**Humanoid upper body robot on a wheeled stand**

**Who needs it and why**
- Research labs and service-robot developers who need a life-size torso, two arms, two hands and a head to try handling tasks among people.
- They roll it to a table, lock it there and work with it all day.

**Volume**
- 20 a year.

**What it must do**
- 22 driven axes: three in the waist, three in the neck, seven in each arm, one in each hand.
- Carry 1 kg in each hand, also with the arm straight out.
- Reach at least 700 mm from shoulder to fingertips.
- Waist turns 100° each way and bows 35° forward. Arms rise 80° forward and sideways. Elbows bend 140°.
- Handle things on tables 700 to 900 mm high.

**Size and mass**
- At most 1.8 m tall.
- Stand within 450 x 700 mm of floor, with the wheels turned any way.
- At most 30 kg, so that two people can lift it into a van.

**Safety**
- It must not tip itself over on a level floor in any pose that it can be commanded to take, with both hands loaded.
- When the stop button cuts drive power, no raised arm and no bowed body may fall, and no joint may lose its position.

**Must connect to**
- 24 V DC, at most 360 W, from an outside box that holds the latching stop button.
- An outside controller over USB.
- Soft covers, to be designed later: give them fixing points at head and shoulders.

**Environment**
- Indoors, dry, room temperature, level hard floor.

**Open**
- Drives, materials, processes and suppliers.

---

**What the arm asks of the shoulder**

The loaded arm, straight out, sizes almost everything. I assume 1.4 kg for the upper arm, 0.9 for the forearm and 0.5 for the hand. I place the elbow 298 mm below the shoulder's roll pivot, the forearm 276 mm long, and the load 120 mm beyond the wrist. About the roll pivot that makes 9.81 x (1.4 x 0.15 + 0.9 x 0.50 + 0.5 x 0.72 + 1 x 0.76) = 17.5 N m. About the pitch axis, 39 mm lower, it is 16 N m.

The obvious drive is a stepper with a strain wave gear on the axis. A size 17 at 100:1 on a 0.32 N m motor gives 0.32 x 100 x 0.7 = 22.4 N m at peak. A stepper should be loaded to about 0.7 of that for long, so 15.7 N m, which falls short on both axes, and the gear is 62 mm across.

A screw pushing a link does better. A 42 mm stepper of 0.45 N m on an 8 x 2 ball screw pushes 2π x 0.45 x 0.9 / 0.002 = 1,270 N at peak and 890 N rated. On 22 mm of leverage at the pitch axis that is 19.6 N m rated, and on 30 mm at the roll axis 26.7. The pitch motor also stays in the torso, off the arm. So joints that bend get screws, and joints that twist, where a link can't follow, get strain wave gears.

**An elbow that folds**

On a single pivot, a link working 155° of travel would fall to cos 77.5° = 0.22 of its crank at both ends. I split the elbow into two pivots 66 mm apart, tied by a crossed coupler. The actuator turns the middle link 78°, and the coupler turns the forearm nearly as far again, about 155° in all.

The price is torque, since the coupler speeds the forearm up as the elbow folds. Forearm, hand and load make 6.8 N m about the lower pivot. Straight, the forearm turns 1.4 times as fast as the middle link, which then needs 1.4 x 6.8 + 2.4 x 9.81 x 0.066 = 11 N m. Fully folded, it turns 3.4 times as fast. With the body bowed 40° and the upper arm drawn back 20°, the folded forearm lies about level, and the link needs 3.4 x 6.8 = 23 N m. There the screw gives 890 N x 25 mm = 22.3 rated and 31.8 at peak. This is the tightest joint of the robot.

The upper-arm twist holds 8 to 9 N m with the loaded forearm level to the side. A size 14 gear gives 10.3 rated. The forearm twist uses a size 11 at 50:1, 2.9 N m rated.

**Waist and torso**

One screw on 35 mm of leverage gives 31 N m rated. The stand sets what the waist can ever need: if the centre of mass stays 60 mm inside the front wheels, at 232 - 60 = 172 mm, the moment is 25.6 x 9.81 x 0.172 = 43 N m. With the 27 kg tallied below it is 49. Two screws are needed for pitch, so I let the same two do roll as well. Equal strokes pitch the body and opposite strokes roll it, about a 7075 cross. Together they give 62 N m rated.

Each screw sits in a rib box with that side's shoulder pitch screw. A box is two 4 mm plates of 6061, 54 mm wide outside, so 46 mm inside for a 42 mm motor. The boxes lean 9° and meet on two 5 mm spine plates. Each motor block is dowelled to one rib plate and screwed to the other, so that its thrust bends neither. Waist yaw has no weight to lift, and a size 17 gear turns it.

**Wrists, head and hands**

Wrist and neck each need two crossed swings of about 2 N m. One module does both jobs: two 28 mm steppers with 4 x 0.7 lead screws side by side between 3 mm plates, pulling on a yoke 17 mm from its axis. It appears three times. In a bronze nut these screws lock themselves, so wrists, neck and grips hold without current.

A hand has one such screw. Its slider works two fingers and a thumb. Each fingertip is held hooked by a spring at 0.16 N m and gives way by about 38°, so that the first finger to touch doesn't stall the others.

**When the power goes**

Ball screws run back. At rated thrust a large one turns its motor with 0.26 N m, so each of the eight has a 0.32 N m spring-applied brake. The two upper-arm twists have 0.14 N m against at most 0.09 at the rotor. The forearm twists have the same brake: a hand bent aside loads one with 9.81 x (0.5 x 0.08 + 1 x 0.12) = 1.6 N m, or 0.03 at the rotor, which mere gear friction may not hold. The neck yaw shares their motor, and so the brake. The waist yaw has none and rests on its gear.

I ask the supply box for separate 24 V feeds for drives, brakes and logic. A generating motor then can't hold a brake open, and the encoders stay live through a stop. The robot is parked upright with hanging arms before it is switched off, and homes on its stops from there.

**A narrow stand under a tall body**

Posts are 30 x 90 slotted profile on a 370 x 530 mm base with four braked casters. With a caster turned inward, its wheel stands 158 mm from the middle. The centre of mass lies near (10.3 x 0.35 + 13.3 x 1.2) / 23.6 = 0.83 m, so the robot tips sideways at about 11°.

Ballast hardly helps: 3 kg at floor level gains about one degree and, by the heavier mass figure below, uses up the limit. So the stance is as wide as the caster pedals allow within 450 mm; a 322 mm base would have its wheels at 134 mm and tip at about 9°. A light shove can still tip the robot. The controller must work out the centre of mass from the joint angles, keep it 60 mm inside the wheels at front and rear and 84 mm at the sides, and hold the speeds down.

**Making twenty a year**

No tooling pays at this number. Flat pieces are cut by laser, then reamed and tapped in jigs; a few are folded, and outer ribs and upper-arm plates get milled pockets 2.5 mm deep. That asks for plates joined through their edges, and for open outlines. Blocks, crosses and sliders are milled, and axles and spacers turned, in 6061, or 7075 where pins and threads are loaded. Grip pins and ball seats are 42CrMo4. Hoods, rib caps, covers and cable reels are sintered from PA12, which allows free hollow shapes.

Motors, gears, guides, bearings, flanged bushes, rod ends and casters are bought. The two waist cheeks must share an axis, and so must the two plates of an upper arm; their dowel holes are reamed with the mating block and the set stays together.

**Cables, assembly, service**

Each motor has its own driver board, on the same link except for the shoulder roll, whose motor leads loop across the pitch joint from the back plate. Otherwise a 4.5 mm bus crosses the joints, clipped before and after each crossing. An 8 mm trunk climbs from the stand past the waist to a master board behind the neck, which carries the USB link. White reels take up the twist at waist and forearms.

Assembly runs from the floor up: stand, column and cross, spine, then the rib boxes, built on the bench, then neck, panels, arms and hoods. A driver board comes off with two screws, in upper arms and hands after its cover; a rib actuator needs its box opened.

**Check against the brief**

- 22 axes: met.
- 1 kg a hand, arm straight out: met on paper at shoulder roll, elbow, wrist and waist. The shoulder's pitch is to be tested with a stronger elbow brake in the arm; past 19.6 N m its own brake must take the long holds too. Fully folded, with the forearm level, the elbow misses: it needs more than its rated torque, by about a fifth if the arm is as heavy as its pieces add up to, so its brake has to take long holds there, with little to spare. To be tested. So heavy an arm also brings the upper-arm twist to about its rated 10.3 N m, to be worked out once the arm is weighed. Whether the grip holds 1 kg isn't shown; its force at the pads has to be worked out.
- Reach: met, 298 + 66 + 276 + 190 = 830 mm.
- Ranges: each met singly, with waist 120° and 40°, shoulders 90°, elbow 155°. Not all at once: with both loaded arms straight ahead the body may bow only 14° up to 15° of yaw, and not at all at 20°. One loaded arm straight out sideways, with the other hanging and loaded too, already takes 17.5 / (25.6 x 9.81) = 0.070 of the 0.074 m allowed. With the other hand empty, 1 kg is missing 0.21 m from the middle, and it takes (17.5 / 9.81 + 1 x 0.21) / 24.6 = 0.081 m: too much, so the controller must be told what each hand holds, and lean the body the other way. What a heavier arm leaves is to be worked out. The buyer must be asked whether these limits will do.
- Tables: met; the fingertips hang to about 520 mm and the shoulders stand at 1,320.
- Height: met, about 1.62 m over the head's cable clip.
- Floor space: met, about 449 x 597 mm with the caster pedals turned outward, to be measured on the casters bought.
- Mass: estimated at 23.6 kg; a piece-by-piece tally comes nearer 27. Under 30 kg either way, but to be weighed with the clamp and the stronger brakes. About 1 kg of the difference lies in each arm, which leaves the shoulder's pitch hardly any margin. The forearm's brake takes 0.06 x 9.81 x 0.39 = 0.2 N m of that, and a stronger one at the elbow will take more.
- Not tipping itself: rests on the controller's limits; to be tested. At the limit a push of 11 to 13 N at the shoulders tips it forward, and sideways 11 x 84 / 60 = 15 N is enough, so even a light shove can. A firm hold at the table is missed: the stand needs a clamp, closed only after homing, which would swing the hanging hands into the table's edge. What pull the clamp and the table must bear, how it reaches edges 700 to 900 mm high, and what push the robot stands while it is rolled, are to be worked out.
- Holding after a stop: met for shoulder roll, with 0.26 x 17.5 / 26.7 = 0.17 N m at the motor against 0.32, upper-arm and forearm twists, wrists, neck and grips. The waist's yaw carries no weight. A straight bow turns the waist's motors with 0.26 x 49 / 62 = 0.21 N m, also against 0.32, but a sideways load on top loads one screw more than the other and is still to be added up. With the body bowed, a head of under 1 kg, at most 150 mm off the axis, loads the neck yaw with less than 1.5 N m, and its brake holds 0.14 x 50 = 7. Missed at elbows and shoulder pitch, which have too little in hand: folded, an elbow turns its motor with up to 1.2 x 0.26 = 0.31 N m. They need brakes of 1.5 x 0.31 = 0.47 N m, the upper-arm twists' margin. Such brakes are longer, and only 2.5 mm is free behind the elbow's motor and 6 mm behind the pitch motor, so how upper arm and rib box make room for them is to be worked out. Positions are kept only while the outside box goes on feeding the logic, which the buyer has yet to agree to.
- 24 V, 360 W: to be tested. The drives' feed alone can pass 15 A, which is 360 W. Thirteen brakes of 5 W take 13 x 5 / 24 = 2.7 A, too much for a 2.5 A fuse, so theirs is rated for 4 A. A bus has only one 2.5 A contact for them, so the master board fuses each of its five branches at 1 A, for at most 3 x 0.2 = 0.6 A. Logic is put at 0.4 A, but 22 drivers at their converters' full 3.3 V and 0.3 A would take 0.9 A, so it must be measured. The controller therefore holds the drives to 15 - 3.1 = 11.9 A, less whatever more the logic and the stronger brakes draw.
- USB: provided, through the trunk and its 12-pole inlet; to be tested, since it runs beside the drives' supply.
- Cover fixings: met, by one M3 screw on the head cap and two on each arm head.
- Working all day: not shown. The heat of motors and drivers, which have no fans, and the wear of nuts and bushes are to be worked out, then tried in a long run.

Other weak spots: the yaw gear's own bearing takes the 43 to 49 N m of tilt, which must be checked against the chosen unit's rating. Full torque lasts to 800 turns a minute, so a loaded arm twists at 48°/s, about half its top speed. The wrist's two swings share their strokes, which leaves the narrow one 10° each way at the ends of the wide one.

The model that follows has no table clamp yet, and still the 0.32 N m brakes at elbows and shoulder pitch. Both must be put right before it is released.

design.py (build123d, millimetres) builds the pieces and their assembly, and ends with product, the parts list, where each made piece names the folder of its shop programs. Its other words: bodies: what moves as one, the first standing still; joins: how the copies of a body hold; joints: a tree, each at 0 in the pose drawn; stops: copies that meet at the end of a range; loops: pins that close a linkage; couples: gears, screws, belts and cables; followers: pushed along until they touch; springs: their two ends; cables: drawn only; order: each copy with the way it comes from, and how far; show: about six seconds of the product at work; yearly: how many are made in a year; spec: the ratings, loads, sizes and flows of such a product; drives: what moves each axis; tools: tool points with their payload; tolerances: datums, sizes and fits that matter, by piece. Part 1 of 5:

FILE: design.py
import functools
import math
from bisect import bisect
from collections import defaultdict
from itertools import accumulate
from types import SimpleNamespace as Sizes

from build123d import *

# Humanoid upper body with 22 driven axes on a wheeled stand. It faces -y; side +1 is its left (+x).

# ---------------------------------------------------------------- pose and ranges, degrees
WAIST_YAW, WAIST_PITCH, WAIST_ROLL, NECK_YAW, NECK_PITCH, NECK_ROLL = 8, 2, 1, 4, 12, 4
POSE = {-1: Sizes(name="right", pitch=24, roll=6, twist=6, middle=47, turn=13, narrow=9, wide=-17),
        1: Sizes(name="left", pitch=-2, roll=5, twist=16, middle=68, turn=35, narrow=17, wide=15)}
RANGE = Sizes(waist_yaw=(-120, 120), waist_pitch=(-10, 40), waist_roll=(-10, 10), pitch=(-20, 90), roll=(0, 90), twist=(-90, 90), middle=(0, 78),
              narrow=(-20, 20), wide=(-30, 80), neck_pitch=(-50, 20), neck_roll=(-20, 20))
# The stand is narrow: its wheels stand at least 158 mm to the side and 232 mm to the front. From all joint angles, the waist's roll too, and with 1 kg in each hand, the controller works out
# the centre of mass and keeps it 60 mm inside the wheels at front and rear, and 84 mm at the sides. At the front limit it takes 0.52 J, or 13 N at the shoulders, to tip the robot; the speeds are held down so that a dead stop hands the stand at most
# half the energy that would tip it. With both loaded arms straight ahead, and any roll, this leaves 14 degrees of bow up to 15 of yaw, and none at 20; with hanging arms, the waist's whole range.
OVERRUN = 2  # each axis homes at low current on a stop; those of the twists, the waist, the wrists and the neck lie this far outside the range

# ---------------------------------------------------------------- standard parts
PITCH = {2: 0.4, 2.5: 0.45, 3: 0.5, 4: 0.7, 5: 0.8, 6: 1, 8: 1.25}  # ISO 261
CLEAR = {2: 2.4, 2.5: 2.9, 3: 3.4, 4: 4.5, 5: 5.5, 6: 6.6, 8: 9}  # ISO 273
CAP_HEAD = {2: (3.8, 2), 2.5: (4.5, 2.5), 3: (5.5, 3), 4: (7, 4), 5: (8.5, 5), 8: (13, 8)}  # ISO 4762
BUTTON_HEAD = {2.5: (4.7, 1.4), 3: (5.7, 1.65), 4: (7.6, 2.2), 5: (9.5, 2.75), 8: (14, 4.4)}  # ISO 7380
NUT = {3: (5.5, 2.4), 5: (8, 4.7)}  # ISO 4032
SUNK_HEAD = 2.24  # ISO 10642, times the thread
SUNK_M3 = (6, 3.2)  # the counterbore of an M3 cap screw
PLAY, LEAD_IN = 0.04, 0.3  # a running fit's clearance comes off the shaft
PIVOT = {3: Sizes(m=2, thread=3, head=(5, 1.5)),
         4: Sizes(m=3, thread=4, head=(6, 1.6), code="MF84", outside=8, width=3, flange=(9.2, 0.6)),
         6: Sizes(m=5, thread=7, head=(9, 2.5), shoulder=8, pilot=2.5, outside=8, width=4, flange=(12, 1)),  # 6 and 8 only rock, under high load: ISO 3547 flanged bushes
         8: Sizes(m=6, thread=7, head=(12, 3), shoulder=10, pilot=3.5, outside=10, width=5.5, flange=(15, 1)),
         30: Sizes(code="F6806", outside=42, width=7, flange=(45, 1.75))}
BUSH_GAP = PIVOT[8].flange[1] + 0.1  # between a cheek and what turns in it: the bush's flange and the end play
SHORT_SHOULDER, LINK_PILOT, HEAD_PILOT = 8, 2.5, 1.5  # the 8 mm pins of the drive links and the arm heads, and how deep they stand in their seats
SHIM = 0.5  # chosen at assembly, in steps of 0.1, to leave its pair of ball bearings 0.05 to 0.15 of end play
DOG, DOG_SEAT = Sizes(m=5, length=8, d=3.5, point=2.5), 2.2  # ISO 4028, and how deep its point stands in its shaft
DOWEL, DOWEL_L, DOWEL_TIGHT, DOWEL_FREE = 5, 12, 4.98, 5.02  # ISO 2338 m6, and its reamers
PIN, PIN_L, PIN_TIGHT, PIN_FREE = 3, 6, 2.98, 3.02  # the same, for the small stop pins
MOTOR_PILOT, MOTOR_BOSS, MOTOR_SHAFT, SHAFT_FLAT = 22, 2, 5, 2  # NEMA 11, 14 and 17 faces
MOTOR_BODY, ENCODER, FLAT_ENCODER = {28: 28.2, 35: 35.2, 42: 42.3, 50: 50}, 8, (30, 5)  # the largest NEMA bodies and a flat octagonal one, and their encoder caps
BRAKE = Sizes(d=39, length=14, torque=0.32, grams=80)  # spring-applied, behind each large screw motor; a screw at its rated thrust runs back with 0.26 N m
TWIST_BRAKE = Sizes(d=32, length=14, torque=0.14, grams=60)  # behind the twist motors of upper arms, forearms and neck; the loaded forearm, held level, turns the upper arm's rotor with 0.09 N m
MOTOR_FACE = {28: (23, 2.5, 3), 35: (26, 3, 4), 42: (31, 3, 4.5), 50: (31, 3, 4.5)}  # hole square, thread, depth
# The small motor's nose holds a preloaded pair of 4 x 12 x 4 angular contact bearings, which take the screw's thrust.
# Its lead screw, with 3.6 degrees of lead against 8 of friction in its bronze nut, locks itself: wrists, neck and grip hold without current.
SMALL = Sizes(name="Small", kind="lead", frame=28, room=29, boss=MOTOR_BOSS, thrust=(15, 9), length=32, brake=None, grams=120, torque=0.08, share=0.31, block=13.5, feet=7, bolt=3, screw=4, lead=0.7,
              nut=(10, 7), nose=(8, 0.75, 4), seat=9, slider=(17, 11, 18), rail=(7, 4.8), carriage=(17, 30.8, 8), skirt=1.5, holes=[(x, z) for x in (-6, 6) for z in (-6.5, 6.5)], m=2, deep=2.5, shift=0,
              sink=(4, 3.5), pin=(8.5, 7), ball=Sizes(bore=3, d=7.94, width=6, eye=(12, 4.5), shank=(5, 21), collar=(6.5, 3), thread=10, male=(27, 15)))  # MGN7H guide, PHS3 and POS3 rod ends
# One finger alone may take the grip's whole thrust, 21 mm beside the screw, so its guide is the wide MGW7H. The carriage stands `shift` from the pin.
GRIP = Sizes(**{**vars(SMALL), "name": "Grip", "slider": (25, 17, 14.5), "rail": (14, 5.2), "carriage": (25, 41.2, 9), "skirt": 1.9, "holes": [(x, z) for x in (-9.5, 9.5) for z in (-9.5, 9.5)],
                "m": 3, "deep": 3, "shift": -5.3, "pin": (12.5, 12.5), "tail": (2.5, 18.5)})
# The large motor's long boss holds a preloaded pair of 707A angular contact bearings, which take the screw's thrust.
LARGE = Sizes(name="Large", kind="ball", frame=42, room=43, boss=5, thrust=None, length=38, brake=BRAKE, grams=290, torque=0.45, share=0.9, block=9, feet=8, bolt=4, screw=8, lead=2,
              nut=(15, 12), nose=(12, 1, 6.5), seat=14, slider=(28, 14, 28), rail=(12, 8), carriage=(27, 45.4, 13), skirt=3, holes=[(x, z) for x in (-10, 10) for z in (-10, 10)], m=3, deep=3.5, shift=0,
              sink=(6, 5.5), ball=Sizes(bore=5, d=11.11, width=8, eye=(16, 6), shank=(9, 27), collar=(11, 4), thread=14))  # MGN12H guide and PHS5 rod ends
# A rod end tilts 11 degrees on a washer, which is enough at the sliders. At yokes and waist bar its ball stands between necked steel spacers, and tilts 25 degrees (M3) or 23 (M5).
WASHER = {3: (3.2, 7, 0.5), 5: (5.3, 10, 1)}  # ISO 7089
BALL_SPACER = {3: Sizes(neck=(4, 0.6), foot=(5.5, 0.5), length=1.5), 5: Sizes(neck=(6.2, 0.7), foot=(10, 0.8), length=2.5)}
BALL_SEAT = Sizes(neck=(4, 0.5), foot=(8, 0.5), length=2, spigot=(5, 2.9))  # the spacer on a yoke's ear stands on a wide foot, and its spigot in a reamed hole
SHANK_GROOVE = (12, 2.5, -6)  # in a waist slider, under the rod end's shank: width, depth, and where it starts
AT_BLOCK = -LARGE.block - LARGE.carriage[1] / 2
STROKE = {"Wrist": Sizes(size=SMALL, near=-SMALL.block - SMALL.carriage[1] / 2, far=-69.5, screws=(-37, -67)),
          "Grip": Sizes(size=GRIP, near=-31.75, far=-49, screws=(-30, -60)),
          "Waist": Sizes(size=LARGE, near=AT_BLOCK, far=-93, screws=(-27, -52, -77, -102), aside=10.5),
          "Pitch": Sizes(size=LARGE, near=AT_BLOCK, far=-100, screws=(-27, -52, -77, -102), aside=10.5),
          "Elbow": Sizes(size=LARGE, near=AT_BLOCK, far=-75.2, screws=(-27, -52, -77), aside=0)}  # the pin's ends, from the motor's face; the screws are on the rails' pitches
RAIL_STOP, STOP_D, STOP_H, TONGUE = 1.5, 8, 12, 14
BLOCK_SINK = (6, 3)  # the counterbores of a large block
GEAR = {11: Sizes(d=42, h=16, out=26, ratio=50, grams=140, case=(35, 4, 20, 2.5, 25), flange=(18, 4, 3), block=8, motor=(35, 26, 120), cap=FLAT_ENCODER[1], brake=TWIST_BRAKE, torque=0.12, stop=(22, PIN, PIN_L)),
        14: Sizes(d=55, h=19, out=34, ratio=100, grams=270, case=(47, 6, 30, 3, 28), flange=(22, 6, 3), block=8, motor=(50, 16, 160), cap=FLAT_ENCODER[1], brake=TWIST_BRAKE, torque=0.21, stop=(28.5, PIN, PIN_L)),
        17: Sizes(d=62, h=22, out=42, ratio=100, grams=420, case=(54, 6, 30, 3, 30), flange=(30, 6, 4), block=10, motor=(42, 32, 220), cap=ENCODER, brake=None, torque=0.32, stop=(33, DOWEL, 10))}
RING_LID, GEAR_NOSE, GEAR_SPIGOT = 2, 5, (10, 1.5)
SKIRT_GAP, HUB_SCREW = 0.2, -3.8  # a ring stands clear of its block, so that its lid clamps the gear; the level of the wave generator's set screw
LUG_H, LUG_W, LUG_ANGLE = 2.5, 3, 15  # the two stop lugs on each ring
# A screw passes its `share` of the motor's torque, and a strain wave gear 0.7.
# A stepper pulls 0.7 of its holding torque up to 800 turns a minute, and less at the joints' top speeds
PULL, GEAR_SHARE = 0.7, 0.7
LEVERAGE = Sizes(waist=35, pitch=22, roll=30, elbow=25, grip=18)  # mm of stroke a radian where the load is worst; the roll rod's friction is taken off
SMALL_PEAK = 3  # N m: the drivers hold wrists and neck to this, to spare their small pivots
# Cables, by their cores. Bus: 6 x AWG24 of 0.9 and 4 x AWG26 of 0.8 mm. Motor leads: AWG26, 14 cores with a brake and 12 without. All have a 0.5 mm jacket,
# but for the jumpers and the leads that lie inside a link, which are open, laced bundles. Their ways leave room for bends of three diameters' radius.
TRUNK_D, BUS_D, BRAKED_LEAD, MOTOR_LEAD, BUNDLE = 8, 4.5, 4.5, 4, {4: 2, 6: 2.4, 8: 2.7, 10: 3.5, 14: 3.5}
CLIP_W, CLIP_WALL, CLIP_EAR = 7, 1.2, 5
BOARD, INSULATOR = 1.6, 2
DRIVER, DRIVER_HOLES = (44, 35), [(-8, -14), (8, 14)]
BRIDGE, GAP_PAD = (8, 0), 16  # under the bridge chip and its shunts a soft pad leads the heat through the insulator into the frame
MASTER, MASTER_HOLES = (84, 36), [(x, y) for x in (-39, 39) for y in (-15, 15)]
CONNECTOR = {"Bus": Sizes(pins=10, w=16.5, h=3.5, back=1.6, mouth=-2.9, plug=-4.2, tails=3),  # Molex Pico-SPOX, 2.5 A a contact
             "Motor": Sizes(pins=14, w=20.75, h=4.25, back=1.6, mouth=-2.45, plug=-4.2, tails=2.5),  # JST GH
             "Trunk": Sizes(pins=12, w=21.65, h=7.4, back=5.3, mouth=-4.6, plug=-14, tails=9)}  # Molex Micro-Fit 3.0
DRIVER_SOCKETS = [("Bus", -18.7, 8.55, -90), ("Bus", -18.7, -8.55, -90), ("Motor", 18.7, 0, 90)]  # x, y, and the turn of a mouth that looks to -y
MASTER_SOCKETS = [*(("Bus", x, -14.7, 0) for x in (-26, 0, 26)), *(("Bus", x, 14.7, 180) for x in (-26, 26)), ("Trunk", 0, 12.5, 180)]
BUTTON = (-32, 0)

# ---------------------------------------------------------------- stand
CELL, SLOT, LIP, SLOT_ROOM, SLOT_DEPTH, CORE, CORNER = 30, 8, 2, 16.5, 9, 6.8, 4.2  # 30 series profile, 8 mm slot
BASE_W, BASE_L, CASTER_H, WHEEL, WHEEL_W, TRAIL = 370, 530, 64, 50, 20, 18
POST_X, STAND_TOP = 75, 890
PLATE, PLATE_HOLES = (264, 176, 8), [(x, y) for x in (-116, 116) for y in (-72, 72)]
BASE_Z = CASTER_H + CELL
POST_L = STAND_TOP - PLATE[2] - BASE_Z - CELL
RAIL_X, RAIL_Y = (BASE_W - CELL) / 2, (BASE_L - CELL) / 2
CASTER_X = 176  # turned outward, the pedals fill 449 of the 450 mm allowed
THREE, TWO = (-CELL, 0, CELL), (-CELL / 2, CELL / 2)
BUSH_D, BUSH_BORE, BUSH_FLANGE, BUSH_SHORT = 11, 8.4, (22, 3), 0.5  # a bush ends short of the thinnest profile, 0.3 under size; its screw is tightened to 10 N m
POST_SCREWS = [(x, y) for x in (-POST_X, POST_X) for y in THREE]
REEL_D, REEL_H, REEL_FLOOR = 172, 24, 3
REEL_SCREWS = [(x, y) for x in (-42, 42) for y in (-42, 42)]
CLIP_Z, INLET_Z, PLATE_CLIP_X = 700, 270, 8

# ---------------------------------------------------------------- waist, from the cross's centre
WAIST_Z = 1005
COLUMN, COLUMN_ROOM, COLUMN_H = 64, (50, 56), 55
COLUMN_Z = STAND_TOP + GEAR[17].h + GEAR_NOSE - WAIST_Z
CHEEK_T, CHEEK_SCREWS, CHEEK_DOWELS = 5, [(-7, -41), (7, -41)], [(-16, -41), (16, -41)]
BAR, BAR_D, BAR_HALF, WAIST_LINK, WAIST_ROD = (-48, -6), 10, 49, 92, 60
SPINE_Y, SPINE_T = 15, 5
SPINE_SCREWS, SPINE_PIN, SPINE_PIN_L = (-228, -218, -115, -46), -170, 10  # along the rib
SPINE_SPACER, SPINE_SPACER_D, CHEST_RESTS, STRUT_SCREWS = (0, 24), 13, [(-40, 202), (40, 202)], [(0, 282), (0, 291)]
WAIST_CROSS = Sizes(x=COLUMN / 2 - BUSH_GAP, y=SPINE_Y - BUSH_GAP, t=16, lug=(10, 27), horn=(5, 10, 27))
WAIST_STOP = Sizes(d=6, length=16, tight=5.98, radius=21, angle=-98, slot=6.6)  # a pin in each lug of the cross runs in a slot of its cheek
SPINE_CLIP, CHEEK_CLIP = (0, 74), (-29, -3)
CHEST_Y, CHEST_POSTS, BELT_POSTS = -100, [(-44, 288), (44, 288)], [(-36, 126), (36, 126)]
ROSE_Z, CHEST_FOLD, BEND_RADIUS = 221, [(0, 179), (0, 298), (12, 310)], 2

# ---------------------------------------------------------------- rib boxes, from the shoulder's pitch axis on the outer plate
SHOULDER, LEAN = (142, 7, 318), 9
RIB_W, RIB_T, PANEL_T = 54, 4, 2
RIB_IN = RIB_W - 2 * RIB_T
RIB_FRONT = [(-76, -275), (-92, -226), (-97, -201), (-112, -113), (-112, -87), (-75, 10), (-75, 31)]
RIB_REAR = [(22, 31, 20), (30, -30, 60), (38, -130, 100), (38, -222, 40), (14, -282, 20), (-70, -297, 6)]
RIB_TOP, RIB_BACK = RIB_FRONT[-1][1], 60
RIB_BAR, RIB_TRAY = (23, 12), (74, 5)
BAR_POCKET = (26, 17, 9.5)  # in the back of a rib bar
# An outer rib is pocketed on its inner face, between the paths that lead from the actuators to the bearing
RIB_POCKETS = [[(-67, 8), (-30, 8), (-30, -14), (-17, -30), (-17, -73), (5, -73), (5, -119), (-19, -119), (-19, -80), (-99, -81)], [(-91, -117), (-55, -114), (-61, -162), (-83, -162)],
               [(-44, -181), (31, -181), (31, -212), (17, -212), (17, -238), (-12, -238), (-12, -274), (-44, -280)]]
POCKET, POCKET_R = 2.5, 4.2  # in the 4 mm plates of rib boxes and upper arms
RIB_SPACERS, RIB_PILLARS = [(-45, 18), (-2, -248)], [(-8, -64), (25, -222)]
UPPER_SCREWS, FRAME_SCREWS, LOWER_SCREWS = (8, 92), (12, 78), (8, 44)
COLLAR_SCREWS, BACK_SCREWS, CAP_SCREWS = (16, 26), (-12, -90, -170), (-33, 33)
CAP_Y, CAP_W = 8, 50
WAIST_MOTOR, PITCH_MOTOR = (-56, -168), (22, -155)
LEVER, LEVER_ANGLE, LEVER_T, PITCH_LINK, LINK_T, LINK_EYE = 40, 37, 10, 90, 5, 8.5
LEVER_HUB, LEVER_SLIT, LEVER_CLAMP, LEVER_JAWS = 21, 1.5, -25, (-10, 8)
LEVER_X = -RIB_T - LARGE.room / 2 - LARGE.slider[1] + LEVER_T / 2
COLLAR_T, DECK_Z, DECK_Y = 3, 368, 30
COLLAR_FOLD, COLLAR_EYES = [(0, 300), (0, 365), (42, 365)], [(-10, 343), (10, 343)]
BREASTBONE, BREASTBONE_SCREWS = (10, 292, 344), [(0, 324), (0, 338)]
BACK_DRIVERS = [(x, z) for x in (-52, 52) for z in (317, 281)]
TRUNK_CLIP, BUS_CLIPS = (9, 263), [(-66, 339), (66, 339)]

# ---------------------------------------------------------------- shoulder
CARRIER_D, CARRIER_END, FLANGE_D, FLANGE = 30, -76, 76, (2.5, 9)
SLEEVE_D, SLEEVE_BOSS, SLEEVE_SCREW, ROLL_MOTOR, NUT_ACCESS = 37, 21, -64, -83, -66.5
CARRIER_NOSE, ROD_BEARING, STOP_WASHER = 32, 25, (21, 2)
ROD_D, ROD_SLOT, ROLL_LINK, ROLL_STROKE = 18, 9.2, 36, (14, 82)
ROD_L = ROLL_STROKE[0] - ROLL_MOTOR - LARGE.boss - LARGE.nut[1] - STOP_WASHER[1]
ROLL_PIVOT, ROLL_PIN, ARM_IN = (68, 39), (-23, -38), 10
HEAD_W, HEAD_SLOT, HEAD_FOOT, HEAD_FLOOR = 39, 25, -51, 3
HEAD_STUD, HEAD_EYE = (11, -43), (12.5, -33)  # the soft covers are fastened here
YOKE_T, YOKE_SCREWS, YOKE_PINS, YOKE_PIN_L, HOOD_SCREW = 5, (-12, 8, 20), (-5, 14), 10, (26, 16)
YOKE_Y = HEAD_W / 2 + BUSH_GAP
HOOD = [(2.5, -44, 44, -44, 44, 2, 0), (10, -44, 44, -43, 46, 2.1, 2), (20, -41, 41, -31, 49, 2.4, 9), (32, -37, 37, -3, 53, 2.8, 24),
        (46, -33, 33, 15, 54, 3.4, 34), (60, -30, 30, 24, 53, 4, 38), (66, -30, 30, 26, 52, 4, 39), (81, -29, 29, 26, 52, 4, 39)]
HOOD_ROOM = [(4, -36, 36, -35, 36, 2, 0), (12, -41, 41, -36, 43.5, 2.1, 3), (20, -38.5, 38.5, -22, 46, 2.4, 11), (30, -35, 35, 3, 49.5, 2.7, 25), (40, -32, 32, 17, 50.5, 3, 33)]
HOOD_BOSS = 10

# ---------------------------------------------------------------- arm, down from the roll pivot
ARM_IN_W, ARM_T, RING_D, TWIST_FLANGE = 52, 4, 64, (64, 4)
TWIST_Z = HEAD_FOOT - TWIST_FLANGE[1] - GEAR[14].h - GEAR_NOSE
ARM_L, ARM_FRONT, ARM_BACK, COVER_Y = 298, -26, 38, -36
WEB, WEB_NOTCH = (-88, -261), 29
MOTOR_POCKET = [(-18, -93), (23, -93), (31, -176), (-18, -176)]  # on the inner faces of both arm plates
ARM_POCKETS = {"drive": [MOTOR_POCKET, [(11, -210), (33, -210), (33, -312), (13, -322), (11, -285)]],
               "side": [MOTOR_POCKET, [(-18, -196), (24, -196), (24, -209), (33, -209), (33, -312), (13, -322), (11, -285), (11, -253), (-18, -253)]]}
UPPER_COVER, LOWER_COVER, COVER_END = (-88, -182), (-223, -259), 9
COVER_SCREWS = [(x, z) for z in (-93, -254.5) for x in (-17.5, 17.5)]
WEB_SCREWS, ARM_SPACER, BLOCK_SCREWS = (-104, -190, -241), (31, -201), (-22, 22)
BLOCK_PINS, BLOCK_PIN_L = (-16.5, 16.5), 10  # the arm's twist turns each plate on the block, and two flush dowels hold it
# The encoder caps of twist motor and elbow motor stand 2.5 apart, twice what their lengths and screws may stray.
ELBOW_MOTOR, ARM_DRIVERS, ARM_CLIP, ELBOW_CLIP = (0, -181.5), (-144, -227), -8, (-3, -261)
MIDDLE, CRANK, CRANK_ANGLE, COUPLER, COUPLER_T = 66, 21, 130, 74, 8
ELBOW_LUG, ELBOW_LINK, AXLE_D, AXLE_END, AXLE_NECK, LUG_PIN = (14, 27.5), 58, 13, 11, (6.5, 11), 10
ELBOW_X = (LARGE.room - ARM_IN_W) / 2 + LARGE.slider[1] + 0.25 + LINK_T / 2
ELBOW_HALF = ARM_IN_W / 2 - BUSH_GAP
AXLE_L = 2 * (ELBOW_HALF - ARM_T)
GUARD_SCREWS = (16, 28)
FORE_TWIST, FORE_L, FORE_HALF, FORE_RING = -104, 276, 29, 60
FORE_SPACER, FORE_WEB, FORE_WEB_SCREWS = (-24, -22), (-15, -95), (-40, -84)
FORE_DRIVER_Z, FORE_WEB_CLIP, FORE_CLIP = -62.5, (0, -20), (0, -66)
ARM_REEL, ARM_REEL_OFF, ARM_REEL_SCREWS = (84, 14), 4, [(22, 25), (22, -25)]

# ---------------------------------------------------------------- wrist and head module, from its cross toward the motors
WRIST_X, WRIST_MOTOR, WRIST_TOP, WRIST_CAP, WRIST_T, WRIST_HALF = 14.5, 91, 129, 6, 3, 31
WRIST_LINK, EAR, WRIST_EAR, NECK_EAR = 43, 17, -25, 15
FORK_X, FORK_T, FORK_Z, FORK_HALF, WRIST_SLOPE, NECK_SLOPE = 33, 3, -22, 10, 8, 12
WRIST_DRIVERS, RAIL_GUIDE_Z, COVER_STUD, WRIST_WINDOW = (111, 75.5), 36, (12, -9), (20, 72, 106)
WRIST_CROSS = Sizes(x=FORK_X - 0.4, y=SMALL.room / 2 - 0.4, t=7, tab=(-2.5, 0.5), prong=(3, 4, 7.5), reach=10)
WIDE_STOP, NARROW_STOP = 7.5, 7.5  # how far the stop pins stand from their axes
HEAD_CLIP, MODULE_CLIP, CAP_CLIP, NECK_CLIP, PALM_CLIP = (-12, -9), (26, 45), (0, 133), -9, (2, -42.5)
CAP_HOLES = [(x, WRIST_TOP + WRIST_CAP / 2) for x in (-20, 20)]
HAND_SCREWS = [(x, y) for x in (-14, 14) for y in (-6, 6)]

# ---------------------------------------------------------------- neck
NECK_Y, NECK_Z, NECK_OFF, NECK_IN, NECK_HALF, NECK_T = -42, 422, 18, 44, 26, 3
NECK_FOOT, NECK_DECK = 350, 7
DECK_BACK, STRUT_W = 12, 14
NECK_SCREWS, DECK_SCREWS, NECK_FRONT_SCREWS = (-21, 21), (-16, 6), (-9, 9)

# ---------------------------------------------------------------- hand, from the wrist's cross; the palm is +y
PALM_IN, PALM_T, PALM_BACK, BACK_T, HAND_BASE = 44, 3, -11, 4, 6
HAND_Z = FORK_Z - FORK_T
PALM_EDGE = [(17, HAND_Z), (39, -47), (40, -63), (23, -106)]
GRIP_MOTOR, GRIP_CLOSE = -69, 51
BACK_END, HAND_COVER, HAND_COVER_SCREWS = -147, (-44, -112, 10), [(-11, -107), (11, -107)]
KNUCKLE, ROCKER, BEND, HEEL, TIP_PIVOT, TIP_END = (-7, -116), (-2, -108), (-14, -168), (-22, -166), (2, -182), (31, -179)
FINGER_T, ROCKER_T, FINGER_GAP = 3, 2, 0.4
# Each fingertip turns on its middle link. A spring in its bore presses a ball on the link's horn, and holds it hooked with 0.16 N m;
# under more it straightens by 38 degrees, so that the first finger to touch doesn't stall the other digits.
TIP_W, TIP_H, TIP_SLOT, TIP_FORK, TIP_CHANNEL, TIP_BORE = 10, 11.5, 3.5, 8, 4, 6.2
TIP_EYE, BEND_EYE, HORN, TIP_PIN, TIP_BALL = 3.3, 4, (5, 2.5), 2.5, 6
TIP_SPRING = Sizes(wire=1, outer=6, coils=10, free=23, fitted=19)
THUMB, THUMB_CRANK, THUMB_BLADE, THUMB_W = (35, -56), (26, -63), [(73, -40), (104, -32), (123, -36)], 17
THUMB_LINK_T, THUMB_KNEE, THUMB_SLOT, THUMB_FORK, THUMB_PIN_L = 4, (23, -97), 4.6, 6, 16  # the link lies in the middle, in forks of slider and thumb
BASE_SCREWS, BACK_EDGE_SCREWS, PALM_SCREWS, PALM_SINK = (-4, 11), (-48, -74, -97), (8, 36), 2.2
PAD_T, TIP_PAD, BLADE_PADS = 1.5, 6.5, (28, 16)


# ================================================================ features
X, Y, Z = Vector(1, 0, 0), Vector(0, 1, 0), Vector(0, 0, 1)
UP, DOWN = (Align.CENTER, Align.CENTER, Align.MIN), (Align.CENTER, Align.CENTER, Align.MAX)


def on_x(side, x, points):
    """Spots (y, z) on a face that looks along side * x."""
    return [Location(Plane((x, y, z), x_dir=Y, z_dir=X * side)) for y, z in points]


def on_y(side, y, points):
    return [Location(Plane((x, y, z), x_dir=X, z_dir=Y * side)) for x, z in points]


def on_z(side, z, points):
    return [Location(Plane((x, y, z), x_dir=X, z_dir=Z * side)) for x, y in points]


def both_x(x, points):
    return on_x(1, x, points) + on_x(-1, -x, points)


def both_y(y, points):
    return on_y(1, y, points) + on_y(-1, -y, points)


def lifted(spots, by):
    return [spot * Pos(0, 0, by) for spot in spots]


def polar(radius, angle):
    return radius * math.cos(math.radians(angle)), radius * math.sin(math.radians(angle))


def circle_of(d, count, first=0):
    return [polar(d / 2, first + 360 * k / count) for k in range(count)]


def square_of(side):
    return [(x * side / 2, y * side / 2) for x in (-1, 1) for y in (-1, 1)]


def drill(spots, d, depth):
    with Locations(*spots):
        Cylinder(d / 2, depth, align=DOWN, mode=Mode.SUBTRACT)


def tap(spots, m, depth):
    """A blind thread, with its core hole three pitches deeper."""
    drill(spots, m, depth)
    drill(spots, m - PITCH[m], depth + 3 * PITCH[m])


def nut_thread(spots, size):
    """The fine thread for a drive nut's nose, with room for the tap's lead."""
    d, pitch, length = size.nose
    drill(spots, d, length + 2 * pitch)
    drill(spots, d - pitch, length + 4 * pitch)


def cone(spots, d, depth):
    with Locations(*spots):
        Cone(d / 2 - depth, d / 2, depth, align=DOWN, mode=Mode.SUBTRACT)


def countersink(spots, m, depth):
    drill(spots, CLEAR[m], depth)
    cone(spots, SUNK_HEAD * m, (SUNK_HEAD * m - CLEAR[m]) / 2)


def seat(spots, d, depth):
    """A reamed or bored seat with its lead-in."""
    drill(spots, d, depth)
    cone(spots, d + 2 * LEAD_IN, LEAD_IN)


def plate_seat(spots, d, t):
    """A seat through a plate that serves on the left and on the right, so with a lead-in on both faces."""
    seat(spots, d, t)
    cone([spot * Pos(0, 0, -t) * Rot(180, 0, 0) for spot in spots], d + 2 * LEAD_IN, LEAD_IN)


def pin_seat(spots, d, pilot, depth=0):
    """A shoulder screw stands in a reamed seat, so that its thread takes no shear or bending. Given a depth, the thread runs through."""
    p = PIVOT[d]
    seat(spots, d, pilot)
    drill(spots, p.m, depth) if depth else tap(spots, p.m, pilot + p.thread + 2 * PITCH[p.m])


def block(x, y, z, mode=Mode.ADD):
    with Locations((min(x), min(y), min(z))):
        Box(abs(x[1] - x[0]), abs(y[1] - y[0]), abs(z[1] - z[0]), align=(Align.MIN,) * 3, mode=mode)


def about(width):
    return -width / 2, width / 2


def outline(*corners):
    """A face through corners (a, b) or (a, b, radius)."""
    stops = []
    for before, here, after in zip(corners[-1:] + corners[:-1], corners, corners[1:] + corners[:1]):
        p, radius = Vector(*here[:2]), here[2] if len(here) > 2 else 0
        u, v = ((Vector(*q[:2]) - p).normalized() for q in (before, after))
        half = math.acos(max(-1, min(1, u.dot(v)))) / 2
        run = radius / math.tan(half)
        stops.append((p + u * run, p + (u + v).normalized() * (radius / math.sin(half) - radius), p + v * run) if radius else (p,))
    edges = []
    for stop, following in zip(stops, stops[1:] + stops[:1]):
        if len(stop) > 1:
            edges.append(Edge.make_three_point_arc(*stop))
        if (following[0] - stop[-1]).length > 1e-6:
            edges.append(Edge.make_line(stop[-1], following[0]))
    face = Face(Wire(edges))
    return face if face.normal_at().Z > 0 else -face


def symmetric(*half):
    """The outline whose right half is given."""
    return outline(*half, *[(-c[0], *c[1:]) for c in reversed(half) if c[0]])


def window(a, b, radius):
    return outline((a[0], b[0], radius), (a[1], b[0], radius), (a[1], b[1], radius), (a[0], b[1], radius))


def chain(*eyes):
    """A link's face: round eyes (a, b, radius) joined by their tangents."""
    faces = []
    for (*p, r), (*q, s) in zip(eyes, eyes[1:]):
        p, q = Vector(*p), Vector(*q)
        way = (q - p).normalized()
        left, right = (way.rotate(Axis.Z, k * math.degrees(math.acos((r - s) / (q - p).length))) for k in (1, -1))
        faces.append(Face(Wire([Edge.make_three_point_arc(p + left * r, p - way * r, p + right * r), Edge.make_line(p + right * r, q + right * s),
                                Edge.make_three_point_arc(q + right * s, q + way * s, q + left * s), Edge.make_line(q + left * s, p + left * r)])))
    return faces


def arc_slot(radius, start, end, width):
    """A slot about the origin, between the centres of its round ends."""
    r, way = width / 2, lambda angle: Vector(*polar(1, angle))
    a, m, b = way(start), way((start + end) / 2), way(end)
    return Face(Wire([Edge.make_three_point_arc(a * (radius + r), m * (radius + r), b * (radius + r)), Edge.make_three_point_arc(b * (radius + r), b * radius + way(end + 90) * r, b * (radius - r)),
                      Edge.make_three_point_arc(b * (radius - r), m * (radius - r), a * (radius - r)), Edge.make_three_point_arc(a * (radius - r), a * radius + way(start - 90) * r, a * (radius + r))]))


def folded(points, t, radius):
    """The section of sheet whose one face follows the points; the metal lies on their left."""
    path, near, far = [Vector(*p) for p in points], [], []
    for k, p in enumerate(path):
        a, b = (p - path[k - 1] if k else path[1] - p).normalized(), (path[k + 1] - p if k < len(path) - 1 else p - path[k - 1]).normalized()
        q, turn = p + Z.cross(a + b) * (t / (1 + a.dot(b))), a.cross(b).Z
        near.append((p.X, p.Y, 0 if abs(turn) < 1e-6 else radius + t * (turn > 0)))
        far.append((q.X, q.Y, 0 if abs(turn) < 1e-6 else radius + t * (turn < 0)))
    return outline(*near, *reversed(far))


def pad(plane, faces, span, mode=Mode.ADD):
    """Extrudes faces drawn on Plane.YZ, XZ or XY from one level of the third axis to another."""
    way = Vector(*map(abs, plane.z_dir))
    faces = faces if isinstance(faces, list) else [faces]
    extrude([Pos(way * min(span)) * plane.from_local_coords(f) for f in faces], abs(span[1] - span[0]), dir=way, mode=mode)


def turned(*profile, mode=Mode.ADD):
    """Revolves (radius, z) about z."""
    revolve(Plane.XZ.from_local_coords(outline(*profile)), Axis.Z, mode=mode)


def section(x, y0, y1, z0, z1, n, mid):
    """The outline across x; n says how full it is (2 is an ellipse)."""
    y, half, edges = (y0 + y1) / 2, (y1 - y0) / 2, []
    for high in (z1 - mid, z0 - mid):
        turns = [k * math.pi / 400 for k in range(401)]
        fine = [Vector(x, y + half * math.copysign(abs(math.cos(t)) ** (2 / n), math.cos(t)), mid + high * (abs(math.sin(t)) ** (2 / n) if 0 < k < 400 else 0)) for k, t in enumerate(turns)]
        run = [0, *accumulate((b - a).length for a, b in zip(fine, fine[1:]))]
        marks = [(bisect(run, s := run[-1] * k / 12) - 1, s) for k in range(1, 12)]
        points = [fine[0], *(fine[i] + (fine[i + 1] - fine[i]) * ((s - run[i]) / (run[i + 1] - run[i])) for i, s in marks), fine[-1]]
        ways = [Vector(0, 0, way * high).normalized() * (run[-1] / 12) for way in (1, -1)]
        edges.append(Edge.make_spline(points, ways, parameters=list(range(13)), scale=False))
    return Wire(edges)


def sculpted(rows, nose, count=22):
    """A smooth solid along x through rows (x, y0, y1, z0, z1, n, mid), closed over its last `nose` mm by a barrel about y."""
    x, y0, y1, z0, z1, n, mid = rows[-1]
    rows = rows[:-1] + [(x - nose * (1 - math.sqrt(1 - f * f)), y0, y1, mid + (z0 - mid) * f, mid + (z1 - mid) * f, n, mid) for f in (1, 0.97, 0.87, 0.7, 0.5, 0.3, 0.15)]
    steps = [math.hypot(b[0] - a[0], max(abs(v - u) for u, v in zip(a[1:5], b[1:5])) / 2) for a, b in zip(rows, rows[1:])]
    rates = [[(v - u) / h for u, v in zip(a, b)] for a, b, h in zip(rows, rows[1:], steps)]
    slopes = [rates[0], *([2 * p * q / (p + q) if p * q > 0 else 0 for p, q in zip(a, b)] for a, b in zip(rates, rates[1:])), rates[-1]]
    sections = []
    for i in range(count):
        s, k = i * sum(steps) / (count - 1), 0
        while k < len(steps) - 1 and s > steps[k]:
            s, k = s - steps[k], k + 1
        t, h = s / steps[k], steps[k]
        sections.append(section(*[(1 + 2 * t) * (1 - t) ** 2 * a + t * (1 - t) ** 2 * h * p + t * t * (3 - 2 * t) * b + t * t * (t - 1) * h * q for a, b, p, q in zip(rows[k], rows[k + 1], slopes[k], slopes[k + 1])]))
    return Solid.make_loft(sections)


# ================================================================ frames and hole patterns
def point(frame, *local):
    return (frame * Pos(*local)).position


def way_of(frame, local):
    return point(frame, local) - frame.position


def aim(start, end, across):
    """A frame at start whose z points to end, with x as near to across as it can be."""
    way = (end - start).normalized()
    return Location(Plane(start, x_dir=across - way * across.dot(way), z_dir=way))


def meet(a, ra, b, rb, side):
    """Where two circles cross."""
    a, b = Vector(*a), Vector(*b)
    d, way = (b - a).length, (b - a).normalized()
    along = (ra * ra - rb * rb + d * d) / (2 * d)
    p = a + way * along + Z.cross(way) * side * math.sqrt(ra * ra - along * along)
    return p.X, p.Y


def along_edge(a, b):
    """A frame on the edge from a to b of a plate in (y, z): y runs along it and z stands out of it."""
    return Location(Plane((0, *a), x_dir=X, z_dir=X.cross(Vector(0, b[0] - a[0], b[1] - a[1]))))


def overrun(span):
    return span[0] - OVERRUN, span[1] + OVERRUN


def beside(gap, radius):
    """The angle between a face and a pin that touches it, whose centre is that gap off the face's line through the axis."""
    return math.degrees(math.asin(gap / radius))


def wide_stops(span):
    """Where the two pins of a yoke's cheek meet the tab under the cross, at the start and at the end of a range."""
    low, high = overrun(span)
    return [polar(WIDE_STOP, 270 - low + beside(PIN / 2 + WRIST_CROSS.tab[1], WIDE_STOP)), polar(WIDE_STOP, 270 - high - beside(PIN / 2 - WRIST_CROSS.tab[0], WIDE_STOP))]


def rib_frame(side):
    return Pos(side * SHOULDER[0], *SHOULDER[1:]) * Rot(0, side * LEAN, 0)


def rib_point(depth, z):
    """(x, z) in the torso of a place on the left rib box, depth inside its outer face."""
    p = point(rib_frame(1), -depth, 0, z)
    return p.X, p.Z


LOWER_EDGE, LOW_BAR_EDGE, WINDOW_EDGE, HIGH_BAR_EDGE, UPPER_EDGE, _ = (along_edge(a, b) for a, b in zip(RIB_FRONT, RIB_FRONT[1:]))
LOWER_L, LOW_BAR_L, WINDOW_L, HIGH_BAR_L, UPPER_L, _ = (math.dist(a, b) for a, b in zip(RIB_FRONT, RIB_FRONT[1:]))
BAR_PLACES = [LOW_BAR_EDGE * Pos(0, LOW_BAR_L / 2, 0), HIGH_BAR_EDGE * Pos(0, HIGH_BAR_L / 2, 0)]
TRAY_PLACE = WINDOW_EDGE * Pos(0, WINDOW_L / 2, -7)
BAR_ENDS, TRAY_ENDS = [(y, -5) for y in (-6.5, 6.5)], [(y, -RIB_TRAY[1] / 2) for y in (-20, 20)]
RIB_TIES = [*(tuple(point(at, 0, *p))[1:] for at in BAR_PLACES for p in BAR_ENDS), *(tuple(point(TRAY_PLACE, 0, *p))[1:] for p in TRAY_ENDS), *RIB_SPACERS]
SPINE_TIES = [(s * (SPINE_Y + SPINE_T / 2) - SHOULDER[1], z) for s in (-1, 1) for z in SPINE_SCREWS[:4 if s < 0 else 3]]
RIB_MIDDLES = (RIB_T / 2, RIB_W - RIB_T / 2)
COLLAR_HOLES = [(s * x, z) for s in (-1, 1) for depth in RIB_MIDDLES for x, z in (rib_point(depth, v) for v in COLLAR_SCREWS)]
BACK_HOLES = [(s * x, z) for s in (-1, 1) for x, z in (rib_point(RIB_MIDDLES[1], v) for v in BACK_SCREWS)]
COLLAR_Y, BACK_Y = SHOULDER[1] + RIB_FRONT[-1][0], SHOULDER[1] + RIB_BACK
DECK_FOLD = [(BACK_Y + PANEL_T, 360), (BACK_Y + PANEL_T, DECK_Z), (DECK_Y, DECK_Z)]
DECK_FRONT = [(x, NECK_FOOT + NECK_DECK / 2) for x in (-10, 10)]
MASTER_PLACE = Pos(0, DECK_Y + MASTER[1] / 2, DECK_Z)
COLUMN_DRIVER = on_y(-1, -COLUMN / 2, [(0, COLUMN_Z + 28)])[0] * Rot(0, 0, -90)
NECK_DRIVER = on_y(-1, -NECK_HALF - NECK_T, [(0, -34)])[0] * Rot(0, 0, 90)
TRAY_DRIVER = Pos(0, 4, 0) * Rot(0, 0, 90)
FORE_DRIVER = on_y(1, FORE_HALF - 1, [(0, FORE_DRIVER_Z)])[0] * Rot(0, 0, 90)
WEB_DRIVERS = [at * Rot(0, 0, turn) for at, turn in zip(on_y(-1, ARM_FRONT + 0.5, [(0, z) for z in ARM_DRIVERS]), (90, -90))]
MODULE_DRIVERS = [at * Rot(0, 0, turn) for at, turn in zip(on_y(-1, -SMALL.room / 2 - WRIST_T, [(0, z) for z in WRIST_DRIVERS]), (0, 180))]
REAR_DRIVERS = [at * Rot(0, 0, 180 * (at.position.X > 0)) for at in on_y(1, BACK_Y + PANEL_T, BACK_DRIVERS)]
ARM_CLIP_PLACE = on_y(1, RING_D / 2, [(ARM_CLIP, -GEAR[14].block / 2)])[0]
HAND_DRIVER = on_y(-1, PALM_BACK - BACK_T, [(0, -52)])[0] * Rot(0, 0, -90)
CRANK_A = (-polar(CRANK, CRANK_ANGLE)[1], -polar(CRANK, CRANK_ANGLE)[0])
_heel = meet(CRANK_A, COUPLER, (0, -MIDDLE), CRANK, 1)
CRANK_B = (_heel[0], _heel[1] + MIDDLE)
GRIP_Y = PALM_BACK + GRIP.room / 2
GRIP_PIN = (GRIP_Y + GRIP.pin[1], GRIP_MOTOR + STROKE["Grip"].far)
GRIP_SET_SCREW = on_z(-1, GRIP.seat - GRIP.slider[2], [(7, GRIP.pin[1])])
TIP_AXIS = TIP_PIVOT[1] - HORN[0]
TIP_STOP = (TIP_PIVOT[0] - HORN[1] - TIP_PIN / 2, TIP_AXIS + 0.5)  # this pin meets the horn's back when the tip is hooked, and the link's back when it is straight
BALL_Y = TIP_PIVOT[0] + HORN[1] + TIP_BALL / 2
SPRING_Y = BALL_Y + math.sqrt((TIP_BALL / 2) ** 2 - (TIP_SPRING.outer / 2 - TIP_SPRING.wire) ** 2)
_stop, _link = (Vector(*p) - Vector(*TIP_PIVOT) for p in (TIP_STOP, BEND))
TIP_GIVE = _link.get_angle(_stop) - beside(BEND_EYE - TIP_EYE, _link.length) - beside(TIP_EYE + TIP_PIN / 2, _stop.length)
_horn = polar(HORN[0], TIP_GIVE - 90)
BALL_TRAVEL = TIP_PIVOT[0] + _horn[0] + math.sqrt((HORN[1] + TIP_BALL / 2) ** 2 - (HORN[0] + _horn[1]) ** 2) - BALL_Y
PALM_FACE = along_edge(PALM_EDGE[2], PALM_EDGE[3])
THUMB_PAD = along_edge(THUMB_BLADE[0], THUMB) * Pos(0, 15, 2.5)
BLADE_PAD_PLACES = [along_edge(b, a) * Pos(0, math.dist(a, b) / 2, 2.5) for a, b in zip(THUMB_BLADE, THUMB_BLADE[1:])]
RAIL_GUIDES = [(s * WRIST_X + k * (SMALL.rail[0] / 2 + 1.3), RAIL_GUIDE_Z) for s in (-1, 1) for k in (-1, 1)]  # the tips of these screws flank the rails
PLATE_CLIP = on_y(-1, -PLATE[1] / 2, [(PLATE_CLIP_X, -PLATE[2] / 2)])[0]
SPINE_PINS = [rib_frame(side) * on_x(side, -side * RIB_W, [(-SHOULDER[1], SPINE_PIN)])[0] for side in (-1, 1)]


def fork_fold(slope):
    return [(FORK_X, 12), (FORK_X, FORK_Z + slope), (FORK_X - slope, FORK_Z), (slope - FORK_X, FORK_Z), (-FORK_X, FORK_Z + slope), (-FORK_X, 12)]


def board_holes(at, holes=DRIVER_HOLES):
    return [at * spot for spot in on_z(1, 0, holes)]


def drive_holes(stroke, across, face, way):
    """(across, along) of the screws that hold an actuator's block, rail and stop to its plate; way is where its motor points."""
    s = STROKE[stroke]
    stop = [(across - s.aside, face + way * (s.far - (s.size.carriage[1] + STOP_D) / 2))] if s.size is LARGE else []
    return [(across + k * s.size.feet, face - way * s.size.block / 2) for k in (-1, 1)], [(across, face + way * z) for z in s.screws], stop


def block_middle(across, face, way):
    """Where a large block is dowelled to its own plate and screwed to the opposite one, so that its thrust bends neither."""
    return across, face - way * LARGE.block / 2


RIB_BLOCKS = [block_middle(*WAIST_MOTOR, 1), block_middle(*PITCH_MOTOR, -1)]


def case_screws(size):
    return circle_of(*GEAR[size].case[:3])


def output_screws(size):
    return circle_of(*GEAR[size].flange[:2], 45 if GEAR[size].flange[1] == 4 else 0)


def motor_screws(frame):
    return square_of(MOTOR_FACE[frame][0])


# ================================================================ bought parts
# Balls, races, gear teeth and windings are left out of bearings, guides, screws, gears and motors
def socket(top, across, depth):
    pad(Plane.XY, outline(*circle_of(across / math.cos(math.pi / 6), 6)), (top - depth, top), Mode.SUBTRACT)


def shank(m, top, tip):
    return [(0, tip), (0.38 * m, tip), (m / 2, tip + 0.12 * m), (m / 2, top)]


def make_cap_screw(m, length):
    d, h = CAP_HEAD[m]
    with BuildPart() as part:
        turned(*shank(m, 0, -length), (d / 2, 0), (d / 2, 0.9 * h), (0.45 * d, h), (0, h))
        socket(h, {2: 1.5, 2.5: 2, 3: 2.5, 4: 3, 5: 4, 8: 6}[m], 0.55 * h)
    return part.part


def make_button_screw(m, length):
    d, h = BUTTON_HEAD[m]
    with BuildPart() as part:
        turned(*shank(m, 0, -length), (d / 2, 0), (d / 2, 0.15 * h), (0.45 * d, 0.42 * h), (0.34 * d, 0.78 * h), (0.21 * d, h), (0, h))
        socket(h, {2.5: 1.5, 3: 2, 4: 2.5, 5: 3, 8: 5}[m], 0.6 * h)
    return part.part


def make_countersunk_screw(m, length):
    with BuildPart() as part:
        turned(*shank(m, (1 - SUNK_HEAD) * m / 2, -length), (SUNK_HEAD * m / 2, 0), (0, 0))
        socket(0, {3: 2, 4: 2.5, 8: 5}[m], 0.36 * m)
    return part.part


def make_set_screw(m, length):
    with BuildPart() as part:
        turned(*shank(m, 0, -length), (0, 0))
        socket(0, m / 2, 0.6 * m)
    return part.part


def make_dog_screw():
    r, neck = (DOG.d - PLAY) / 2, DOG.point - DOG.length
    with BuildPart() as part:
        turned((0, -DOG.length), (r, -DOG.length), (r, neck), (DOG.m / 2, neck), (DOG.m / 2, 0), (0, 0))
        socket(0, DOG.m / 2, 0.6 * DOG.m)
    return part.part


def make_threaded_rod(m, length):
    with BuildPart() as part:
        turned(*shank(m, 0, -length), (0, 0))
    return part.part


def make_shoulder_screw(d, length):
    p = PIVOT[d]
    with BuildPart() as part:
        turned(*shank(p.m, -length, -length - p.thread), ((d - PLAY) / 2, -length), ((d - PLAY) / 2, 0), (p.head[0] / 2, 0), (p.head[0] / 2, p.head[1] - 0.4), (p.head[0] / 2 - 0.4, p.head[1]), (0, p.head[1]))
        socket(p.head[1], d / 2, 0.7 * p.head[1])
    return part.part


def make_nut(m):
    across, h = NUT[m]
    with BuildPart() as part:
        pad(Plane.XY, outline(*circle_of(across / math.cos(math.pi / 6), 6)), (0, h))
        Hole(m / 2)
    return part.part


def make_dowel_pin(d, length):
    with BuildPart() as part:
        Cylinder(d / 2, length, align=UP)
        chamfer(part.edges().filter_by(GeomType.CIRCLE), min(0.5, d / 10))
    return part.part


def make_washer(m):
    bore, d, t = WASHER[m]
    with BuildPart() as part:
        Cylinder(d / 2, t, align=UP)
        Hole(bore / 2)
    return part.part


def make_steel_ball():
    with BuildPart() as part:
        Sphere(TIP_BALL / 2)
    return part.part


def make_plain_bearing(d, outside, length):
    """ISO 3547, sold 0.02 over its seat."""
    r = outside / 2 + 0.01
    with BuildPart() as part:
        turned((d / 2, -length), (r - LEAD_IN, -length), (r, LEAD_IN - length), (r, 0), (d / 2, 0))
    return part.part


def make_flanged_bush(d):
    """ISO 3547, sold 0.02 over its seat; the flange stands on z = 0."""
    p = PIVOT[d]
    r, top = p.outside / 2 + 0.01, p.flange[1]
    with BuildPart() as part:
        turned((d / 2, top - p.width), (r - LEAD_IN, top - p.width), (r, top - p.width + LEAD_IN), (r, 0), (p.flange[0] / 2, 0), (p.flange[0] / 2, top), (d / 2, top))
    return part.part

def make_shim(d, outside):
    with BuildPart() as part:
        Cylinder(outside / 2, SHIM, align=UP)
        Hole(d / 2 + 0.05)
    return part.part


def make_gap_pad():
    """As it is squeezed between board and frame."""
    with BuildPart() as part:
        block(about(GAP_PAD), about(GAP_PAD), (0, INSULATOR))
    return part.part


def make_outer_ring(d):
    p = PIVOT[d]
    r, top, race = p.outside / 2, p.flange[1], (2 * d + p.outside) / 6 + 0.2
    with BuildPart() as part:
        turned((race, top - p.width + 0.3), (r - 0.8, top - p.width + 0.3), (r - 0.8, top - p.width), (r, top - p.width), (r, 0), (p.flange[0] / 2, 0), (p.flange[0] / 2, top), (r - 0.8, top), (r - 0.8, top - 0.3), (race, top - 0.3))
    return part.part


def make_inner_ring(d):
    p = PIVOT[d]
    top, race = p.flange[1], (2 * d + p.outside) / 6
    with BuildPart() as part:
        turned((d / 2, top - p.width), (race, top - p.width), (race, top), (d / 2, top))
    return part.part


def make_motor(frame, length, shaft, cap, boss=MOTOR_BOSS, brake=None, thrust=None):
    """A stepper with its encoder cap, and its brake between the two; the face is z = 0 and the shaft points down."""
    half, back = MOTOR_BODY[frame] / 2, length + (brake.length if brake else 0)
    cut, nose = half * (2 - math.sqrt(2)) if frame == 50 else frame / 9, thrust[1] if thrust else boss
    with BuildPart() as part:
        pad(Plane.XY, symmetric((half - cut, -half), (half, cut - half), (half, half - cut), (half - cut, half)), (0, length))
        if brake:
            turned((0, length), (brake.d / 2, length), (brake.d / 2, back), (FLAT_ENCODER[0] / 2, back), (FLAT_ENCODER[0] / 2, back + cap), (0, back + cap))
        else:
            pad(Plane.XY, window(about(frame - 4), about(frame - 4), 5), (length, length + cap))
        Cylinder(MOTOR_PILOT / 2 - 0.02, boss, align=DOWN)
        if thrust:
            Cylinder(thrust[0] / 2, nose, align=DOWN)
        drill(on_z(-1, -nose, [(0, 0)]), shaft + 0.1, nose + back + 4.2)
        drill(on_z(-1, 5, [(0, 0)]), 0.6 * frame + 0.4, length - 10)
        drill(on_z(-1, 0, motor_screws(frame)), *MOTOR_FACE[frame][1:])
    return part.part


def make_rotor(frame, length, shaft, reach, brake):
    r, core, end = shaft / 2, 0.3 * frame, length + (brake.length if brake else 0) + 4
    with BuildPart() as part:
        turned((0, -reach), (r - 0.4, -reach), (r, 0.4 - reach), (r, 5.2), (core, 5.2), (core, length - 5.2), (r, length - 5.2), (r, end), (0, end))
    return part.part


def make_screw_motor(size):
    return make_motor(size.frame, size.length, size.screw, FLAT_ENCODER[1], size.boss, size.brake, size.thrust)


def screw_reach(stroke):
    if stroke == "Roll":
        return ROLL_STROKE[0] - 6 - ROLL_MOTOR
    return -STROKE[stroke].far - STROKE[stroke].size.seat + STROKE[stroke].size.nose[2]


def make_drive_screw(stroke):
    size = STROKE[stroke].size if stroke in STROKE else LARGE
    return make_rotor(size.frame, size.length, size.screw, screw_reach(stroke), size.brake)


def make_drive_nut(size):
    """Its shoulder is z = 0, its threaded nose points down."""
    bore = size.screw / 2 + 0.03
    with BuildPart() as part:
        turned((bore, -size.nose[2]), (size.nose[0] / 2, -size.nose[2]), (size.nose[0] / 2, 0), (size.nut[0] / 2, 0), (size.nut[0] / 2, size.nut[1]), (bore, size.nut[1]))
        drill(on_x(1, size.nut[0] / 2, [(0, size.nut[1] / 2)]), size.nut[0] / 5, 2)  # for a pin spanner
    return part.part


def rail_section(size, play=0):
    w, h, foot = size.rail[0] / 2 + play, size.rail[1] + play, -size.room / 2
    return symmetric((w, foot), (w, foot + h - 2.4 - play), (w - 0.7, foot + h - 1.7 - play), (w, foot + h - 1 - play), (w, foot + h))


def make_rail(stroke):
    """A small one carries its own end stops, except where the carriage ends its travel on the block."""
    s = STROKE[stroke]
    size, foot = s.size, -s.size.room / 2
    far, near = s.far + size.shift - size.carriage[1] / 2, s.near + size.shift + size.carriage[1] / 2
    with BuildPart() as part:
        pad(Plane.XY, rail_section(size), (far + 0.5 * (size is LARGE), min(near, -size.block - 0.5)))
        for end, way in {"Wrist": [(far, -1)], "Grip": [(far, -1), (near, 1)]}.get(stroke, ()):
            block(about(size.rail[0]), (foot, foot + size.carriage[2] - 1), (end, end + way * RAIL_STOP))
        drill(on_y(-1, foot, [(0, z) for z in s.screws]), size.bolt, size.rail[1])
    return part.part


def make_carriage(size):
    w, length, h = size.carriage
    with BuildPart() as part:
        block(about(w), (size.skirt - size.room / 2, h - size.room / 2), about(length))
        pad(Plane.XY, rail_section(size, 0.03), about(length), Mode.SUBTRACT)
        drill(on_y(1, h - size.room / 2, size.holes), size.m, size.deep)
    return part.part


def make_rod_end(size, male=False):
    """The eye is about x, the shank points up."""
    b = size.ball
    neck = b.eye[1] / 2 - 0.2
    with BuildPart() as part:
        Cylinder(b.eye[0] / 2, b.eye[1], rotation=(0, 90, 0))
        if male:
            turned((0, b.d / 2), (neck, b.d / 2), (neck, b.eye[0] / 2), (b.bore / 2, b.male[0] - b.male[1] - 2), (b.bore / 2, b.male[0]), (0, b.male[0]))
        else:
            r, length, collar = b.shank[0] / 2, b.shank[1], b.shank[1] - b.collar[1]
            turned((0, b.d / 2), (neck, b.d / 2), (neck, b.eye[0] / 2), (r, length - b.thread - 1), (r, collar), (b.collar[0] / 2, collar), (b.collar[0] / 2, length), (0, length))
            drill(on_z(1, b.shank[1], [(0, 0)]), b.bore, b.thread)
        Sphere(b.d / 2 + 0.03, rotation=(0, 90, 0), mode=Mode.SUBTRACT)
    return part.part


def make_rod_end_ball(size):
    b = size.ball
    with BuildPart() as part:
        Sphere(b.d / 2)
        Cylinder(b.d, b.width, mode=Mode.INTERSECT)
        Hole(b.bore / 2 + 0.05)
    return part.part


def make_gear_case(size):
    g = GEAR[size]
    with BuildPart() as part:
        Cylinder(g.d / 2, g.h, align=UP)
        Hole(g.out / 2 + 0.05)
        turned((7, -2), (MOTOR_PILOT / 2 - 0.02, -2), (MOTOR_PILOT / 2 - 0.02, 0), (g.out / 2 + 1, 0), (g.out / 2 + 1, 0.7), (7, 0.7))  # it shares the motor's pilot bore
        drill(on_z(1, g.h, case_screws(size)), CLEAR[g.case[3]], g.h)
    return part.part


def make_gear_output(size):
    """The flexspline cup, one with the cross-roller's inner ring and the output flange."""
    g = GEAR[size]
    r, top = g.out / 2, g.h + GEAR_NOSE
    with BuildPart() as part:
        turned((r - 0.6, 1), (r, 1), (r, top), (GEAR_SPIGOT[0] / 2 - 0.02, top), (GEAR_SPIGOT[0] / 2 - 0.02, top + GEAR_SPIGOT[1]), (0, top + GEAR_SPIGOT[1]), (0, g.h - 5), (r - 0.6, g.h - 5))
        drill(on_z(1, top, output_screws(size)), g.flange[2], 8)
    return part.part


def make_wave_generator(size):
    """Its hub reaches into the block, where a set screw holds it on the shaft's flat."""
    r, bore, foot = GEAR[size].out / 2 - 0.65, MOTOR_SHAFT / 2 + 0.01, HUB_SCREW - 2
    with BuildPart() as part:
        turned((bore, foot), (6, foot), (6, 3.5), (r - 3, 3.5), (r - 3, 2), (r, 2), (r, 7), (r - 3, 7), (r - 3, 5.5), (6, 5.5), (6, 9), (bore, 9))
        block((SHAFT_FLAT + 0.01, 3), about(4), (1, 9))
        drill(on_x(1, 6, [(0, HUB_SCREW)]), 3, 6)
    return part.part


def make_twist_motor(size):
    return make_motor(*GEAR[size].motor[:2], MOTOR_SHAFT, GEAR[size].cap, brake=GEAR[size].brake)


def make_twist_rotor(size):
    reach = GEAR[size].block + 9
    with BuildPart() as part:
        add(make_rotor(*GEAR[size].motor[:2], MOTOR_SHAFT, reach, GEAR[size].brake))
        block((SHAFT_FLAT, 3), about(MOTOR_SHAFT), (-reach, 15 - reach), Mode.SUBTRACT)
    return part.part
